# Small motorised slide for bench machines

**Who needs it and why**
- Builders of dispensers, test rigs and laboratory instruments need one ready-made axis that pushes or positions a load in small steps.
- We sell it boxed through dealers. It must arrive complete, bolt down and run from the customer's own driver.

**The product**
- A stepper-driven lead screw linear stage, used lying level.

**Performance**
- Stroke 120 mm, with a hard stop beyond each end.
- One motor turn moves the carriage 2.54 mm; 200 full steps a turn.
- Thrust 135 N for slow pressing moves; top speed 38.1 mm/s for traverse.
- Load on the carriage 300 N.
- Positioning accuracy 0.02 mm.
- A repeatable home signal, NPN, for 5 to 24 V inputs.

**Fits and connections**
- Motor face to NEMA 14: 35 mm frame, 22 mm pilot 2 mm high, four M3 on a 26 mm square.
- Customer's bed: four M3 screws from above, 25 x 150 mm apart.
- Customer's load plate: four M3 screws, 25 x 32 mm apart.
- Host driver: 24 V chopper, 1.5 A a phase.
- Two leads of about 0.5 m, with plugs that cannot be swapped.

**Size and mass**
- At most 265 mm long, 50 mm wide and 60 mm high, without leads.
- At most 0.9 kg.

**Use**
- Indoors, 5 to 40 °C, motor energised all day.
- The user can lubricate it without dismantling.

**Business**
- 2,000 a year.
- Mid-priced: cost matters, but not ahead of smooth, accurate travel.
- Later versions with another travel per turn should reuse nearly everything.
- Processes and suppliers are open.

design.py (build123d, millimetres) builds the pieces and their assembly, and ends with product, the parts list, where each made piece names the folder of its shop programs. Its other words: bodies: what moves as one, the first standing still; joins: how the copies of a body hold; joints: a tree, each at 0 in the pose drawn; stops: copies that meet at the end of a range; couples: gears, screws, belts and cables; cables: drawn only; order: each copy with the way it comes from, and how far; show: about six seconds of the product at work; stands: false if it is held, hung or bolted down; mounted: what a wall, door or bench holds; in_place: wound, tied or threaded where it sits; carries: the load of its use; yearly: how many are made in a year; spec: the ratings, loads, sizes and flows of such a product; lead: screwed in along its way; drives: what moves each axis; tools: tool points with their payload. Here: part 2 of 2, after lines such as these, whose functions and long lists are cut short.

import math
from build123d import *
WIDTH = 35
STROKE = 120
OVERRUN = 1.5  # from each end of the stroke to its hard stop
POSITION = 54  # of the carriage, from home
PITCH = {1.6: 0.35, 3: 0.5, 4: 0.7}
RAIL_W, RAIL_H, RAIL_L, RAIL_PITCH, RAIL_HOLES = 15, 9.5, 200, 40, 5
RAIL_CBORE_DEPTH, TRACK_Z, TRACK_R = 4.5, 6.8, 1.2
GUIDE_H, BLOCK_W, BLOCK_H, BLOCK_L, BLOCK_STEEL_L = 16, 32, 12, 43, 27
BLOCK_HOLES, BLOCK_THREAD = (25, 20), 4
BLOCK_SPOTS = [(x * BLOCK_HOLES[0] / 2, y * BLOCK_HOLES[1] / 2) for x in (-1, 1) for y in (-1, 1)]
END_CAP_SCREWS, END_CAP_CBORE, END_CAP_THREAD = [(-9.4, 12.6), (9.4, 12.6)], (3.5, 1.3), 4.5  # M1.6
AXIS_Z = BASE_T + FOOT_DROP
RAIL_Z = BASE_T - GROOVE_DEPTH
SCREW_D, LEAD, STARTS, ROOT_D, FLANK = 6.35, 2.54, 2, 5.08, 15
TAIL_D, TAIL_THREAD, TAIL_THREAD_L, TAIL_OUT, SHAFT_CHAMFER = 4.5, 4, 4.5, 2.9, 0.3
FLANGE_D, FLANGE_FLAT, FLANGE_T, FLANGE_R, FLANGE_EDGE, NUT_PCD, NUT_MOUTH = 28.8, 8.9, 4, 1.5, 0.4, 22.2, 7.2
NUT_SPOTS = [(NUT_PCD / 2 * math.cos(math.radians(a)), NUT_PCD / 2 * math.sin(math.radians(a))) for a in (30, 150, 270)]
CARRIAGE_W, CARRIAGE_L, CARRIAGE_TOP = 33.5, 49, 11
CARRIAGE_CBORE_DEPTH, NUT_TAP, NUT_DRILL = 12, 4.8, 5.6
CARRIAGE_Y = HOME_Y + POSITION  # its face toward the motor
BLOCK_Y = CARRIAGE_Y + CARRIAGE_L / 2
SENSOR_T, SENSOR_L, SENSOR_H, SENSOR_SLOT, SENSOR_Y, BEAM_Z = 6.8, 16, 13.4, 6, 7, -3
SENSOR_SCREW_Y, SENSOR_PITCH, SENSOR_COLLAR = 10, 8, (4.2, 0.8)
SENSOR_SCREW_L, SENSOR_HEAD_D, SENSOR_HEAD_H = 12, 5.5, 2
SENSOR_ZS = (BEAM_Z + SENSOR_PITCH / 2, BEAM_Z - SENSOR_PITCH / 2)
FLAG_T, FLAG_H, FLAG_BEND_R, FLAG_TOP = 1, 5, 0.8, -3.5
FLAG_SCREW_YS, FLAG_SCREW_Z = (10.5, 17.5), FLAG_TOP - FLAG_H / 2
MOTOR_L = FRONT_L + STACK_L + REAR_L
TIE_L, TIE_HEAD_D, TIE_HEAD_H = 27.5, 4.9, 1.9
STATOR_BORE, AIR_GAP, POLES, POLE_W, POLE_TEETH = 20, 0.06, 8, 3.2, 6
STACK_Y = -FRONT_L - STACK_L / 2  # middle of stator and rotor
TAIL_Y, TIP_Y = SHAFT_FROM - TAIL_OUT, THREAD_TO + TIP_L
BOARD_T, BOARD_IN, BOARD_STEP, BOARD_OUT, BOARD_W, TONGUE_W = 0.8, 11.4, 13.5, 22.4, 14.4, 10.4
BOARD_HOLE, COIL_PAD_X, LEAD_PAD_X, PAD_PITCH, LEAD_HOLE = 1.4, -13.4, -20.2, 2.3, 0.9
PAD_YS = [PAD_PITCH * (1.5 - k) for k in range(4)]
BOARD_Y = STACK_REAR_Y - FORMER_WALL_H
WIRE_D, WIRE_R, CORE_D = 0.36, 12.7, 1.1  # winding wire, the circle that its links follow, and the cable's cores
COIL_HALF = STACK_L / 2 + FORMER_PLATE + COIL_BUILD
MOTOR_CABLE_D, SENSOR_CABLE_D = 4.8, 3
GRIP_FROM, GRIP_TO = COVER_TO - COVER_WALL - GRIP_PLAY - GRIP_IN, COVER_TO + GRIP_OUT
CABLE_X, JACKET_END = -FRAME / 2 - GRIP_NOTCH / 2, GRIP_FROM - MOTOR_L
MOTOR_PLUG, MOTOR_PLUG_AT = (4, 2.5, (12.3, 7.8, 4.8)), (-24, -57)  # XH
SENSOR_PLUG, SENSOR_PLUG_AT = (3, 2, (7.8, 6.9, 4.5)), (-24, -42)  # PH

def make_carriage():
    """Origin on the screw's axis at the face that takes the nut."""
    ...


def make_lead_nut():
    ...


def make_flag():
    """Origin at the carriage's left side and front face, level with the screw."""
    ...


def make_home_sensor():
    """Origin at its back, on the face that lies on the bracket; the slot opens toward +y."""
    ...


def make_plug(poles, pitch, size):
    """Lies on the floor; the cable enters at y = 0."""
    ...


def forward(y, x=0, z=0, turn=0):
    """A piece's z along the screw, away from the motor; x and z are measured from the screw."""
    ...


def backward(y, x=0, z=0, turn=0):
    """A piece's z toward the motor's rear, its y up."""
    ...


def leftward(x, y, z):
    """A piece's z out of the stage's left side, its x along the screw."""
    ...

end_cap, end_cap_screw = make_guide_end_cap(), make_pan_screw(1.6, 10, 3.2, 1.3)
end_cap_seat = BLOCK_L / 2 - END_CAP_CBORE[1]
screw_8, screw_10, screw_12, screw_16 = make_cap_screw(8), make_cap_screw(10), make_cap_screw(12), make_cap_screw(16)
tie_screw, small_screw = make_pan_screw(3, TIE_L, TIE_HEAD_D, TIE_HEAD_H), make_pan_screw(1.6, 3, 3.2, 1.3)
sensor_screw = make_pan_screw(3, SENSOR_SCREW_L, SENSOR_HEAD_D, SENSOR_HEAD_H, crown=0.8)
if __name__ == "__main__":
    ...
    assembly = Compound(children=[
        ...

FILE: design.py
        *[forward(BLOCK_Y + end_cap_seat, x, RAIL_Z + z - AXIS_Z) * end_cap_screw for x, z in END_CAP_SCREWS],  # End cap screw
        Location((0, CARRIAGE_Y, AXIS_Z)) * make_carriage(),  # Carriage-1
        *[Location((x, BLOCK_Y + y, AXIS_Z + CARRIAGE_TOP - CARRIAGE_CBORE_DEPTH)) * screw_16 for x, y in BLOCK_SPOTS],  # Carriage screw
        backward(CARRIAGE_Y) * make_lead_nut(),  # Lead nut-1
        *[backward(CARRIAGE_Y - FLANGE_T, x, z) * screw_8 for x, z in NUT_SPOTS],  # Nut screw
        Location((-CARRIAGE_W / 2, CARRIAGE_Y, AXIS_Z)) * make_flag(),  # Flag-1
        *[leftward(-CARRIAGE_W / 2 - FLAG_T, CARRIAGE_Y + y, FLAG_SCREW_Z) * small_screw for y in FLAG_SCREW_YS],  # Flag screw
        Location((-WIDTH / 2, SENSOR_Y, AXIS_Z + BEAM_Z)) * make_home_sensor(),  # Home sensor-1
        *[leftward(-WIDTH / 2 - SENSOR_T, SENSOR_SCREW_Y, z) * sensor_screw for z in SENSOR_ZS],  # Sensor screw
        Location((*MOTOR_PLUG_AT, 0), (0, 0, 90)) * make_plug(*MOTOR_PLUG),  # Motor plug-1
        Location((*SENSOR_PLUG_AT, 0), (0, 0, 90)) * make_plug(*SENSOR_PLUG),  # Sensor plug-1
    ])


def copies(name, count):
    return [f"{name}-{k + 1}" for k in range(count)]


def made(name, material, finish):
    return {name: {"folder": name.lower().replace(" ", "_"), "material": material, "finish": finish}}


def thread(d, start, end, male=False):
    return {"male": male, "d": d, "pitch": PITCH[d], "from": list(start), "to": list(end)}


def put(names, way, travel):
    return {"put": [names] if isinstance(names, str) else names, "from": way, "travel": travel}


def lead(d, finish, *points):
    """A cable on the frame, through (place, direction) pairs."""
    return {"d": d, "finish": finish, "through": [["frame", list(at), list(way)] for at, way in points]}


def on_floor(d, out_x, back_x, turn_y, plug, kind):
    """The rest of a cable's 500 mm: a loop on the floor that ends at its plug."""
    turn_r, bend_r, z = (out_x - back_x) / 2, 35, d / 2
    return [((out_x, turn_y - 25, z), FORE), ((out_x, turn_y, z), FORE), ((out_x - turn_r, turn_y + turn_r, z), LEFT), ((back_x, turn_y, z), AFT),
            ((back_x, plug[1] + bend_r, z), AFT), ((back_x + bend_r, plug[1], z), RIGHT), ((*plug, kind[2][2] / 2), RIGHT)]


def round_stator(angle, radius, y):
    return radius * math.cos(math.radians(angle)), y, AXIS_Z + radius * math.sin(math.radians(angle))


def along_stator(angle, sense, rise=0):
    return -sense * math.sin(math.radians(angle)), rise, sense * math.cos(math.radians(angle))


def coil_link(first, last, lift):
    """The winding wire from one pole's coil to the next of its phase, over the coils' front ends."""
    a, b, sense = first * 360 / POLES, last * 360 / POLES, 1 if last > first else -1
    between = range(round(a + sense * 22), round(b - sense * 21), round((b - a - sense * 44) / (abs(last - first) - 1)))
    return lead(WIRE_D, "copper", (round_stator(a + sense * 5, WIRE_R, STACK_Y + COIL_HALF), along_stator(a, sense, 0.6)),
                *[(round_stator(c, WIRE_R, STACK_Y + COIL_HALF + lift), along_stator(c, sense)) for c in between],
                (round_stator(b - sense * 5, WIRE_R, STACK_Y + COIL_HALF), along_stator(b, sense, -0.6)))


def coil_end(pole, pad):
    """The winding wire from a coil's rear end, over the board's edge, to its pad."""
    angle, side, over = pole * 360 / POLES, 1 if pad > 0 else -1, BOARD_Y - BOARD_T - 0.4
    start = (round_stator(angle - side * 8, WIRE_R + 0.4, STACK_Y - COIL_HALF), along_stator(angle, side, -1.2))
    if abs(pad) > PAD_PITCH:
        way = [(round_stator(180 - side * 39, WIRE_R + 0.4, over), along_stator(180 - side * 39, side))]
    else:
        way = [(round_stator(180 - side * a, WIRE_R - 0.6, over), along_stator(180 - side * a, side)) for a in (70, 45, 20)]
    return lead(WIRE_D, "copper", start, *way, ((COIL_PAD_X, BOARD_Y - BOARD_T - WIRE_D / 2, AXIS_Z + pad), (-0.5, 0.05, -side)))


UP, DOWN, FORE, AFT, LEFT, RIGHT = [0, 0, 1], [0, 0, -1], [0, 1, 0], [0, -1, 0], [-1, 0, 0], [1, 0, 0]
ANODISED = "#34343c anodised aluminium"
GUIDE = "miniature linear guide size 15, 200 mm rail with one ball carriage"
COILS, ROTOR_STACK = copies("Coil", POLES), ["Rotor cup-1", "Rotor magnet-1", "Rotor cup-2"]
END_CAP_SCREW = copies("End cap screw", 4)
BLOCK_THREADS = [
    *[thread(3, (x, y, GUIDE_H), (x, y, GUIDE_H - BLOCK_THREAD)) for x, y in BLOCK_SPOTS],
    *[thread(1.6, (x, end * BLOCK_STEEL_L / 2, z), (x, end * (BLOCK_STEEL_L / 2 - END_CAP_THREAD), z)) for x, z in END_CAP_SCREWS for end in (-1, 1)],
]

product = {
    "name": "NEMA 14 lead screw linear stage, 120 mm stroke",
    "yearly": 2000,
    "pieces": {
        **made("Base", "aluminium 6061-T6", ANODISED),
        **made("Motor bracket", "aluminium 6061-T6", ANODISED),
        **made("End bracket", "aluminium 6061-T6", ANODISED),
        **made("Carriage", "aluminium 6061-T6", ANODISED),
        **made("Rotor shaft", "stainless steel 303", "stainless steel"),
        **made("Lead nut", "acetal (POM)", "#e0b630 plastic"),  # the self-lubricating grade, with 20% PTFE
        **made("Flag", "steel DC01", "blackened steel"),
        **made("Front cap", "aluminium A380", "#2c2b31 paint"),
        **made("Rear cap", "aluminium A380", "#2c2b31 paint"),
        **made("Preload ring", "brass C360", "brass"),
        **made("Coil former", "PA6-GF30", "#ecebe4 plastic"),  # part of the class B insulation, 130 C
        **made("Junction board", "FR4", "green plastic"),
        **made("Cable cover", "PA6-GF30", "#2e2e36 plastic"),
        # Rolled screws come from a screw works, and the standard 35 mm packs from a lamination works
        "Lead screw": {"bought": "rolled trapezoidal lead screw 6.35 x 2.54, two starts, precision grade, with turned ends, greased with PTFE grease",
                       "material": "stainless steel 303", "finish": "stainless steel", "grams": 45,
                       "threads": [thread(TAIL_THREAD, (0, 0, TAIL_Y), (0, 0, TAIL_Y + TAIL_THREAD_L), male=True)]},
        "Stator stack": {"bought": "interlocked stator pack 35 x 17 +-0.1, 8 poles, coated silicon steel M470-50A, black, bore honed 20 H6",
                         "material": "silicon steel", "finish": "#333236 paint", "grams": 72},
        "Rotor cup": {"bought": "interlocked rotor pack 19.88 x 6.5 +-0.05, 50 teeth, coated silicon steel M470-50A, ground true to its 9.5 bore",
                      "material": "silicon steel", "finish": "steel", "grams": 11},
        "Coil": {"bought": "enamelled copper winding wire 0.36 mm (AWG 27) class B, 26 turns, 1.5 A", "material": "copper", "finish": "copper", "grams": 1.2},
        "Rotor magnet": {"bought": "NdFeB ring magnet N42SH 18.4 x 9.6 x 1.5 with pin hole, axial, supplied unmagnetised", "finish": "nickel", "grams": 2.1},
        "Rotor pin": {"bought": "ISO2338 1.5x6", "finish": "stainless steel"},  # A2, non-magnetic
        "Bracket dowel": {"bought": "ISO2338 2x6"},
        "Tail nut": {"bought": "ISO4035 M4", "finish": "stainless steel"},
        "Strain relief": {"bought": "strain relief, moulded on the 4.8 mm four-core cable", "material": "TPE", "finish": "#24252b rubber", "grams": 0.2},
        "Wave washer": {"bought": "wave spring washer for a 16 mm bearing, 15.6 x 12 x 0.2, three waves, free height 0.6", "material": "spring steel", "finish": "blackened steel", "grams": 0.12},
        "Front bearing inner ring": {"bought": "BEARING 688"},
        "Front bearing outer ring": {"bought": "BEARING 688"},
        "Rear bearing inner ring": {"bought": "BEARING 688"},
        "Rear bearing outer ring": {"bought": "BEARING 688"},
        "Tip bearing inner ring": {"bought": "BEARING 695"},
        "Tip bearing outer ring": {"bought": "BEARING 695"},
        "Guide rail": {"bought": GUIDE, "material": "stainless steel 420", "finish": "steel", "grams": 195},
        "Guide block": {"bought": GUIDE, "material": "stainless steel 420", "finish": "steel", "grams": 50, "threads": BLOCK_THREADS},
        "Guide end cap": {"bought": GUIDE, "material": "acetal (POM)", "finish": "black plastic", "grams": 3},
        "Home sensor": {"bought": "slotted photo sensor, U type, 6 mm slot, 5 to 24 V 15 mA, NPN, with cable", "finish": "#2a2a32 plastic", "grams": 3},
        "Rear seal": {"bought": "self-adhesive polyester dot 20 mm", "material": "PET", "finish": "#e4e7f0 plastic", "grams": 0.05},
        "Label": {"bought": "self-adhesive polyester label, oval 20 x 12", "material": "PET", "finish": "#f0f3fa plastic", "grams": 0.03},
        "End cap screw": {"bought": "ISO7045 M1.6x10", "finish": "blackened steel"},
        "Rail screw": {"bought": "ISO4762 M3x10"},
        "Bracket screw": {"bought": "ISO4762 M3x10"},
        "Nut screw": {"bought": "ISO4762 M3x8", "finish": "stainless steel"},
        "Motor screw": {"bought": "ISO4762 M3x12", "finish": "blackened steel"},
        "Carriage screw": {"bought": "ISO4762 M3x16", "finish": "blackened steel"},
        "Tie screw": {"bought": "tie screw M3x27.5, small pan head, cross recess", "material": "bolt steel 23MnB4", "finish": "blackened steel", "grams": 1.7,
                      "threads": [thread(3, (0, 0, 0), (0, 0, -TIE_L), male=True)]},
        "Sensor screw": {"bought": "pan head screw JIS B 1111 M3x12, cross recess", "material": "bolt steel 23MnB4", "finish": "blackened steel", "grams": 0.9,
                         "threads": [thread(3, (0, 0, 0), (0, 0, -SENSOR_SCREW_L), male=True)]},
        "Cover screw": {"bought": "ISO7045 M1.6x3", "finish": "blackened steel"},
        "Flag screw": {"bought": "ISO7045 M1.6x3", "finish": "blackened steel"},
        "Motor plug": {"bought": "keyed plug XH 4-pole, 2.5 mm pitch, 3 A", "material": "PA6", "finish": "#ecebe4 plastic", "grams": 0.5},
        "Sensor plug": {"bought": "keyed plug PH 3-pole, 2.0 mm pitch, 2 A", "material": "PA6", "finish": "black plastic", "grams": 0.3},
    },
    "bodies": {
        "frame": ["Base-1"],
        "rotor": ["Lead screw-1", "Tail nut-1", "Rotor shaft-1", *ROTOR_STACK, "Rotor pin-1",
                  "Front bearing inner ring-1", "Rear bearing inner ring-1", "Tip bearing inner ring-1"],
        "carriage": ["Carriage-1", "Guide block-1", *copies("Guide end cap", 2), *END_CAP_SCREW, *copies("Carriage screw", 4),
                     "Lead nut-1", *copies("Nut screw", 3), "Flag-1", *copies("Flag screw", 2)],
    },
    # Every screw goes in with thread locker. On plastic an M3 gets 0.15 N m at most and an M1.6 0.05 N m, so that it does not creep.
    "joins": [
        *[[a, b, "glue"] for a, b in zip(ROTOR_STACK, ROTOR_STACK[1:])],
        *[[cup, "Rotor shaft-1", "glue"] for cup in copies("Rotor cup", 2)],  # the flat takes the torque; no thrust passes through the cups
        ["Lead screw-1", "Rotor shaft-1", "glue"],  # retaining compound, good for 4 N m; the shoulder and the tail nut (0.6 N m) take the thrust
        *[[f"{place} bearing inner ring-1", "Rotor shaft-1", "press"] for place in ("Front", "Rear")],
        ["Tip bearing outer ring-1", "End bracket-1", "press"],
        *[[pin, "Base-1", "press"] for pin in copies("Bracket dowel", 2)],
        *[[coil, former, "tie"] for coil in COILS for former in copies("Coil former", 2)],
        ["Junction board-1", "Coil former-1", "glue"],
        ["Preload ring-1", "Front cap-1", "glue"],  # run down until the washer is flat, backed off 15 degrees, and locked
        ["Rear seal-1", "Rear cap-1", "glue"], ["Label-1", "Stator stack-1", "glue"],
    ],
    "joints": [
        {"name": "screw", "type": "hinge", "on": "frame", "moves": "rotor", "at": [0, STACK_Y, AXIS_Z], "axis": FORE},
        {"name": "travel", "type": "slide", "on": "frame", "moves": "carriage", "at": [0, BLOCK_Y, RAIL_Z + TRACK_Z], "axis": FORE,
         "range": [-POSITION - OVERRUN, STROKE - POSITION + OVERRUN]},
    ],
    "stops": [
        {"joint": "travel", "at": -POSITION - OVERRUN, "between": ["Nut screw-1", "Motor bracket-1"]},
        {"joint": "travel", "at": STROKE - POSITION + OVERRUN, "between": ["Carriage-1", "End bracket-1"]},
    ],
    "couples": [{"follows": "screw", "drive": "travel", "ratio": -360 / LEAD, "between": ["Lead screw-1", "Lead nut-1"], "starts": STARTS}],
    # Screw: greased, in its PTFE-filled nut, friction 0.10 and efficiency 56%. 135 N asks 0.097 N m, and bearings and guide 0.005 more;
    # at a friction of 0.12 the sum is 0.11. 900 rpm gives 38.1 mm/s. Top thrust and top speed are not had together.
    "drives": [{"joint": "travel", "by": ["Stator stack-1", "Rotor magnet-1"], "rated": 135, "peak": 135, "speed": 38.1, "brake": False}],
    "tools": [{"on": "Carriage-1", "at": [0, BLOCK_Y, AXIS_Z + CARRIAGE_TOP], "payload_kg": 30}],  # the rated 300 N, with the stage lying level
    "carries": [{"on": ["Carriage-1"], "newtons": 300}],
    # Supplies; driver, 24 V supply and the stop circuit that cuts it belong to the host machine:
    #   Motor: chopper driver on 24 V, 1.5 A a phase -> four-pole motor plug -> motor cable (4 x 0.3 mm2, 500 mm) -> junction board -> coils.
    #     Phase A (red, red and white): coils 3, 5, 1 and 7 in series, 0.95 ohm. Phase B (green, green and white): coils 4, 2, 8 and 6.
    #     Round the stator, the four poles of a phase are wound north and south in turn.
    #   Home sensor: 5 to 24 V, 15 mA -> three-pole sensor plug -> sensor cable (brown plus, blue ground, black NPN output to the host's home input).
    #   There is no brake, encoder or fan. The far limit and the guard over the open screw are the host's.
    "cables": [
        lead(MOTOR_CABLE_D, "#24252b rubber", ((CABLE_X, JACKET_END, AXIS_Z), FORE), ((CABLE_X, GRIP_TO - MOTOR_L, AXIS_Z), FORE),
             ((-27.8, -6.7, AXIS_Z), (-0.86, 0.5, 0)), ((-44.5, -0.5, 33.5), (-1, 0.3, -0.22)), ((-68, 3, 23.5), (-1, 0.1, -0.55)),
             ((-100, 17, 6), (-1, 1.1, -0.45)), *on_floor(MOTOR_CABLE_D, -109, -157, 72, MOTOR_PLUG_AT, MOTOR_PLUG)),
        *[lead(CORE_D, colour, ((CABLE_X, JACKET_END, AXIS_Z + z * 0.45), (-0.7, -1, z / 10)),  # a slack bow from the jacket to each pad
               ((LEAD_PAD_X, BOARD_Y, AXIS_Z + z), (0.9, -1, z / 10)))
          for z, colour in zip(PAD_YS, ("green plastic", "red plastic", "#f0b0b0 plastic", "#b0e0b0 plastic"))],
        *[coil_end(pole, pad) for pole, pad in zip((3, 2, 6, 5), PAD_YS)],
        coil_link(2, 4, 0.8), coil_link(4, 8, 0.8), coil_link(8, 6, 1.6), coil_link(3, 1, 1.2), coil_link(1, -1, 1.2), coil_link(7, 5, 1.2),
        lead(SENSOR_CABLE_D, "#24252b rubber", ((-WIDTH / 2 - SENSOR_T / 2, SENSOR_Y - SENSOR_COLLAR[1], AXIS_Z + BEAM_Z), AFT), ((-27, -7, 23.5), (-0.72, -0.3, -0.62)),
             ((-46.5, -9.5, 10.5), (-1, 0, -0.58)), ((-68, -10.5, 2), (-1, 0, -0.15)), ((-104, 2, SENSOR_CABLE_D / 2), (-1, 1, 0)),
             *on_floor(SENSOR_CABLE_D, -117, -149, 76, SENSOR_PLUG_AT, SENSOR_PLUG)),
    ],
    "order": [
        {"group": "stator", "steps": [  # the motor cable is soldered to the board last
            {"put": ["Stator stack-1"]}, put("Coil former-1", AFT, 12), put("Coil former-2", FORE, 12), {"put": COILS, "in_place": "wound"},
            put("Junction board-1", AFT, 5)]},
        {"group": "rotor", "steps": [  # the bare rotor is cured, checked for run-out, cleaned and oiled before it gets its bearings
            {"put": ["Rotor shaft-1"]}, put("Rotor cup-1", AFT, 24), put("Rotor pin-1", AFT, 20), put("Rotor magnet-1", AFT, 18), put("Rotor cup-2", AFT, 16),
            put(["Front bearing inner ring-1", "Front bearing outer ring-1"], FORE, 8), put(["Rear bearing inner ring-1", "Rear bearing outer ring-1"], AFT, 8)]},
        {"group": "nut and carriage", "steps": [  # the nut is centred by its pilot, and its screws are made tight here
            {"put": ["Carriage-1"]}, put("Lead nut-1", AFT, 20), put(copies("Nut screw", 3), AFT, 12),
            put("Flag-1", LEFT, 8), put(copies("Flag screw", 2), LEFT, 6)]},
        {"group": "drive", "steps": [
            {"put": ["Rear cap-1"]}, put("@stator", FORE, 15), put("@rotor", FORE, 35), put("Front cap-1", FORE, 15), put(copies("Tie screw", 4), AFT, 32),
            put("Wave washer-1", FORE, 8), put("Preload ring-1", FORE, 8),  # the closed motor is magnetised, and its torque tested
            put("Strain relief-1", LEFT, 10), put("Cable cover-1", LEFT, 10), put(copies("Cover screw", 2), LEFT, 12),
            put("Motor bracket-1", FORE, 8), put(copies("Motor screw", 4), FORE, 22),
            put("Lead screw-1", FORE, 52), put("Tail nut-1", AFT, 8), put("Rear seal-1", AFT, 5), put("Label-1", UP, 5),
            # Screw and nut get 0.3 g of PTFE grease here, and again after every 5 km of travel
            {**put("@nut and carriage", FORE, 135), "lead": LEAD, "at": [0, CARRIAGE_Y, AXIS_Z]}]},
        {"group": "end support", "steps": [{"put": ["End bracket-1"]}, put(["Tip bearing inner ring-1", "Tip bearing outer ring-1"], AFT, 8)]},
        {"group": "guide block", "steps": [  # it comes assembled, and slides from its keeper onto the rail
            {"put": ["Guide block-1"]}, put("Guide end cap-1", AFT, 5), put(END_CAP_SCREW[:2], AFT, 14), put("Guide end cap-2", FORE, 5), put(END_CAP_SCREW[2:], FORE, 14)]},
        # The base lies in a fixture that is open underneath, and is never turned over
        {"put": ["Base-1"]}, put(copies("Bracket dowel", 2), UP, 8), put("Guide rail-1", UP, 10), put(copies("Rail screw", RAIL_HOLES), UP, 18),
        put("@guide block", FORE, 125), put("@drive", UP, 25), put("@end support", FORE, 12), put(copies("Bracket screw", 4), DOWN, 16),
        put(copies("Carriage screw", 4), UP, 30),  # the screw has centred the carriage on the block
        put("Home sensor-1", LEFT, 10), put(copies("Sensor screw", 2), LEFT, 14),
        put(["Motor plug-1", "Sensor plug-1"], UP, 10),  # they come on their cables
    ],
    "show": [{"move": {"travel": -POSITION}, "seconds": 1.5, "steady": True}, {"move": {"travel": STROKE - POSITION}, "seconds": 3.2, "steady": True},
             {"move": {"travel": 0}, "seconds": 1.8, "steady": True}],
    "stands": False,
    "mounted": ["Base-1"],
    # watts: the copper loss at rest. The 0.02 mm accuracy is one-sided: a reversal loses the backlash.
    "spec": {"grams": 812, "volts": 24, "watts": 4.3, "loads": [{"joint": "travel", "newtons": 135}]},
}
